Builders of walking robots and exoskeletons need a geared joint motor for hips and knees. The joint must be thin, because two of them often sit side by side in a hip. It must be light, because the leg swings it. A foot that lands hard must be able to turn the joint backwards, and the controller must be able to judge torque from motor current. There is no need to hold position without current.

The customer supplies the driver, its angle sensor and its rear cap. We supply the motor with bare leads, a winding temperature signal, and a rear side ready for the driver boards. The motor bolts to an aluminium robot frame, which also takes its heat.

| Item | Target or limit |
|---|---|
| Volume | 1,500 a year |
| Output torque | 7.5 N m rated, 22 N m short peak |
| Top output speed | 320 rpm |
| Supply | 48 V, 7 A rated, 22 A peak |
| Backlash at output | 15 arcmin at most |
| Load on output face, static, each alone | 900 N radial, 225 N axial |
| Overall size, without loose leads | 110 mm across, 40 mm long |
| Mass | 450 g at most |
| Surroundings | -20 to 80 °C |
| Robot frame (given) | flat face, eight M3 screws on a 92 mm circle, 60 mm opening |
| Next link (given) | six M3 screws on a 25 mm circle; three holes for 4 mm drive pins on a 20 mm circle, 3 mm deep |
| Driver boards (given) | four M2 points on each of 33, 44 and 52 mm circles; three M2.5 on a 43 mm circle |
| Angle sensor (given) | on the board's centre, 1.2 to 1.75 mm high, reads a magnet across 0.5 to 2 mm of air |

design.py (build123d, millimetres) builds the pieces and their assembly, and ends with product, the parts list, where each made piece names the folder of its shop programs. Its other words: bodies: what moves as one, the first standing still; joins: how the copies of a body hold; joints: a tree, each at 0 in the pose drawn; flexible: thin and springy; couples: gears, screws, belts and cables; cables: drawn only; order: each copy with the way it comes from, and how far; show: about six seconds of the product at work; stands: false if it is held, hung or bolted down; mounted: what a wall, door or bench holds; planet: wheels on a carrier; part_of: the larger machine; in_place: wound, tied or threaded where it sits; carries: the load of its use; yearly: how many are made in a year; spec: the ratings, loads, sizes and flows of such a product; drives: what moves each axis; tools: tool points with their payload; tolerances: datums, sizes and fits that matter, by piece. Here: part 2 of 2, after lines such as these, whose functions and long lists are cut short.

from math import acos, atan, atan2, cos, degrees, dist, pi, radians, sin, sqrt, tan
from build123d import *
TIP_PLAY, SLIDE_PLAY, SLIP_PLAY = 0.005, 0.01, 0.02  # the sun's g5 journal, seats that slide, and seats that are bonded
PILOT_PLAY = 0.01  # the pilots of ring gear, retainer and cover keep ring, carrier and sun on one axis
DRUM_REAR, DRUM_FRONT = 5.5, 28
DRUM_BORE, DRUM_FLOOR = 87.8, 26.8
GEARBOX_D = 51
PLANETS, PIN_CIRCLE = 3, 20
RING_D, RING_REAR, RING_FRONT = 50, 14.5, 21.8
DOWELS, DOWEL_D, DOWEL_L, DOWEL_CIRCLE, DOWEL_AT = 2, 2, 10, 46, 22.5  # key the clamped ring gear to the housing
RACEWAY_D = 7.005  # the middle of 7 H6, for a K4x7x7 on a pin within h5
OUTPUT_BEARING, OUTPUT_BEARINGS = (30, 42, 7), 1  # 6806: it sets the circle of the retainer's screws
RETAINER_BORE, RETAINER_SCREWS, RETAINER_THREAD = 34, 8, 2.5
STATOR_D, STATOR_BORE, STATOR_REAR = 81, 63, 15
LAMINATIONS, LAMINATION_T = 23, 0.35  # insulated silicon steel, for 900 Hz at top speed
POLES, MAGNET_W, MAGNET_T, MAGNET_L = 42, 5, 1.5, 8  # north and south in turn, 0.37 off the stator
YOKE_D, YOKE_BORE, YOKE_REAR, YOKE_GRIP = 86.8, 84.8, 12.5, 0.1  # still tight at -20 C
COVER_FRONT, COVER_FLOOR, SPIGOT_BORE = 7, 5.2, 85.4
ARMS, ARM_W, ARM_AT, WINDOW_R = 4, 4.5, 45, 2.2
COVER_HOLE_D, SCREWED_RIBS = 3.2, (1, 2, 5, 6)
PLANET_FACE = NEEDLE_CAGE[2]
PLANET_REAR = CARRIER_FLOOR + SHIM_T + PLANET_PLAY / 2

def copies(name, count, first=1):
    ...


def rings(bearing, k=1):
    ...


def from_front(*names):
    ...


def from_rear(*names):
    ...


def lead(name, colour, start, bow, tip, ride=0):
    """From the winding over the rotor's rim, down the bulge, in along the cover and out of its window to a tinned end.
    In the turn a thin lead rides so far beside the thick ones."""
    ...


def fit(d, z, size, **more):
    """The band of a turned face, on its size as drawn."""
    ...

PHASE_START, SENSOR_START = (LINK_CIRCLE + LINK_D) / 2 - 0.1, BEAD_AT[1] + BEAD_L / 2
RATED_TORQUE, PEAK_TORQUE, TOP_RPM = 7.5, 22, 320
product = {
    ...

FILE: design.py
    # One rail: 48 V, 7 A rated and 22 A peak, from an outside field-oriented driver, whose supply the fuse and the stop button cut.
    # Motor: phases U, V and W on the thick red, black and white leads; the star point lies in the laced ring of the winding.
    # Thermistor: the two thin leads, to the driver's 3.3 V temperature input.
    # Encoder: the magnet is read by the driver's 14 to 16 bit sensor, which stands on a board on the posts. There is no brake or fan.
    "cables": [lead("U", "red", PHASE_START, [-7.5, 39, 1.5], [-12, 69, 0.7]),
               lead("V", "black", PHASE_START, [-1.8, 42, 1.5], [-8.8, 62, 0.7]),
               lead("W", "white", PHASE_START, [0.8, 44, 1.5], [-7.2, 63, 0.7]),
               lead("NTC+", "red", SENSOR_START, [-4.3, 44, 2.4], [-16, 66, 2], 0.7),
               lead("NTC-", "black", SENSOR_START, [-3.4, 44, 2.4], [-13, 61, 2], -0.7)],
    "order": [
        {"put": ["Housing-1"]},
        {"group": "stator", "steps": [{"put": ["Stator lamination-1"]}, *[from_front(name) for name in copies("Stator lamination", LAMINATIONS - 1, 2)],
                                      {"put": ["Slot insulation-1"], "in_place": "poured"},
                                      {"put": ["Stator winding-1"], "in_place": "wound"}, from_front("Thermistor-1")]},
        from_rear("@stator"),
        {"put": ["Lead bedding-1"], "in_place": "poured"},
        # The ring gear goes in alone, and is turned in sight until the dowels drop through it.
        from_front("Ring gear-1"),
        from_front(*copies("Ring dowel", DOWELS)),
        # The pins go in before the bearings; needle cages, shims and teeth are greased as they are put.
        {"group": "gearbox", "steps": [
            {"put": ["Output flange-1"]}, from_front(*copies("Planet pin", PLANETS)), from_rear(*rings("Sun")),
            *[from_rear(*rings("Output", k)) for k in range(1, OUTPUT_BEARINGS + 1)],
            from_rear(*copies("Planet washer", PLANETS)), from_rear(*copies("Needle cage", PLANETS)),
            from_rear(*copies("Planet", PLANETS)), from_rear(*copies("Planet shim", PLANETS)), from_rear("Planet carrier-1"),
            from_front(*copies("Carrier screw", PLANETS)), {"put": copies("Gear grease", PLANETS), "in_place": "poured"},
            from_front("Bearing retainer-1")]},
        from_front("@gearbox"),
        from_front(*copies("Retainer screw", RETAINER_SCREWS)),
        from_rear(*rings("Carrier"), *copies("Carrier bearing seal", 2)),
        {"group": "rotor", "steps": [
            {"put": ["Rotor plate-1"]}, from_front("Sun shaft-1"), from_front("Rotor yoke-1"),
            from_front(*copies("Pole magnet", POLES)), from_rear(*rings("Rotor")), from_rear("Encoder magnet-1")]},
        # A guide pin through the sun bearing takes the sun's centre hole; the sun is 4 mm in mesh before the magnets reach the stator.
        from_rear("@rotor"),
        # The wave washer sticks in its seat with grease, and the loose leads hang through the open window as the cover goes on.
        {"group": "cover", "steps": [{"put": ["Rear cover-1"]}, from_front("Wave washer-1")]},
        from_rear("@cover"),
        from_rear(*copies("Cover screw", len(SCREWED_RIBS))),
        # The leads are drawn taut; the sleeve is slid on from their free ends, shrunk, and bonded round the edge.
        {"put": ["Lead sleeve-1"], "path": [[0, -5.5, 0], [0, 0, -15]]},
        from_rear(*copies("Board post", ARMS)),
    ],
    # The seats that set the gears' centres, and the yoke's press fit.
    "tolerances": {
        "Housing": {"features": [fit(RING_D, PLANET_REAR + PLANET_FACE / 2, "H6"), fit(GEARBOX_D, DRUM_FRONT, "H6"),
                                 fit(DRUM_BORE, (DRUM_REAR + COVER_FRONT) / 2, "H7")]},
        "Ring gear": {"features": [fit(RING_D - PILOT_PLAY, PLANET_REAR + PLANET_FACE / 2, "h5")]},
        "Bearing retainer": {"features": [fit(GEARBOX_D - PILOT_PLAY, DRUM_FRONT, "h6"),
                                          fit(OUTPUT_BEARING[1] + SLIP_PLAY, DRUM_FRONT, "H6", position=0.02)]},
        "Rear cover": {"features": [fit(DRUM_BORE - PILOT_PLAY, (DRUM_REAR + COVER_FRONT) / 2, "h7")]},
        "Planet": {"features": [fit(RACEWAY_D, PLANET_FACE / 2, "JS6")]},
        "Rotor plate": {"features": [fit(YOKE_BORE + YOKE_GRIP, (YOKE_REAR + STATOR_REAR) / 2, "js8")]},
        "Rotor yoke": {"features": [fit(YOKE_BORE, (YOKE_REAR + STATOR_REAR) / 2, "JS8")]},
    },
    "show": [{"move": {"output": 90}, "seconds": 1}, {"move": {"output": -60}, "seconds": 1.5}, {"move": {"output": 360}, "seconds": 3.5}],
    "carries": [{"on": ["Output flange-1"], "newtons": 225}, {"on": ["Output flange-1"], "newtons": 900, "way": [1, 0, 0]}],
    "stands": False,
    "mounted": ["Housing-1"],
    "part_of": "legged robot",
    "spec": {"grams": 436, "volts": 48, "watts": 336, "loads": [{"joint": "output", "newton_metres": PEAK_TORQUE}],
             "mates": [["Housing-1", "PCD 92"], ["Output flange-1", "PCD 25"]]},
}
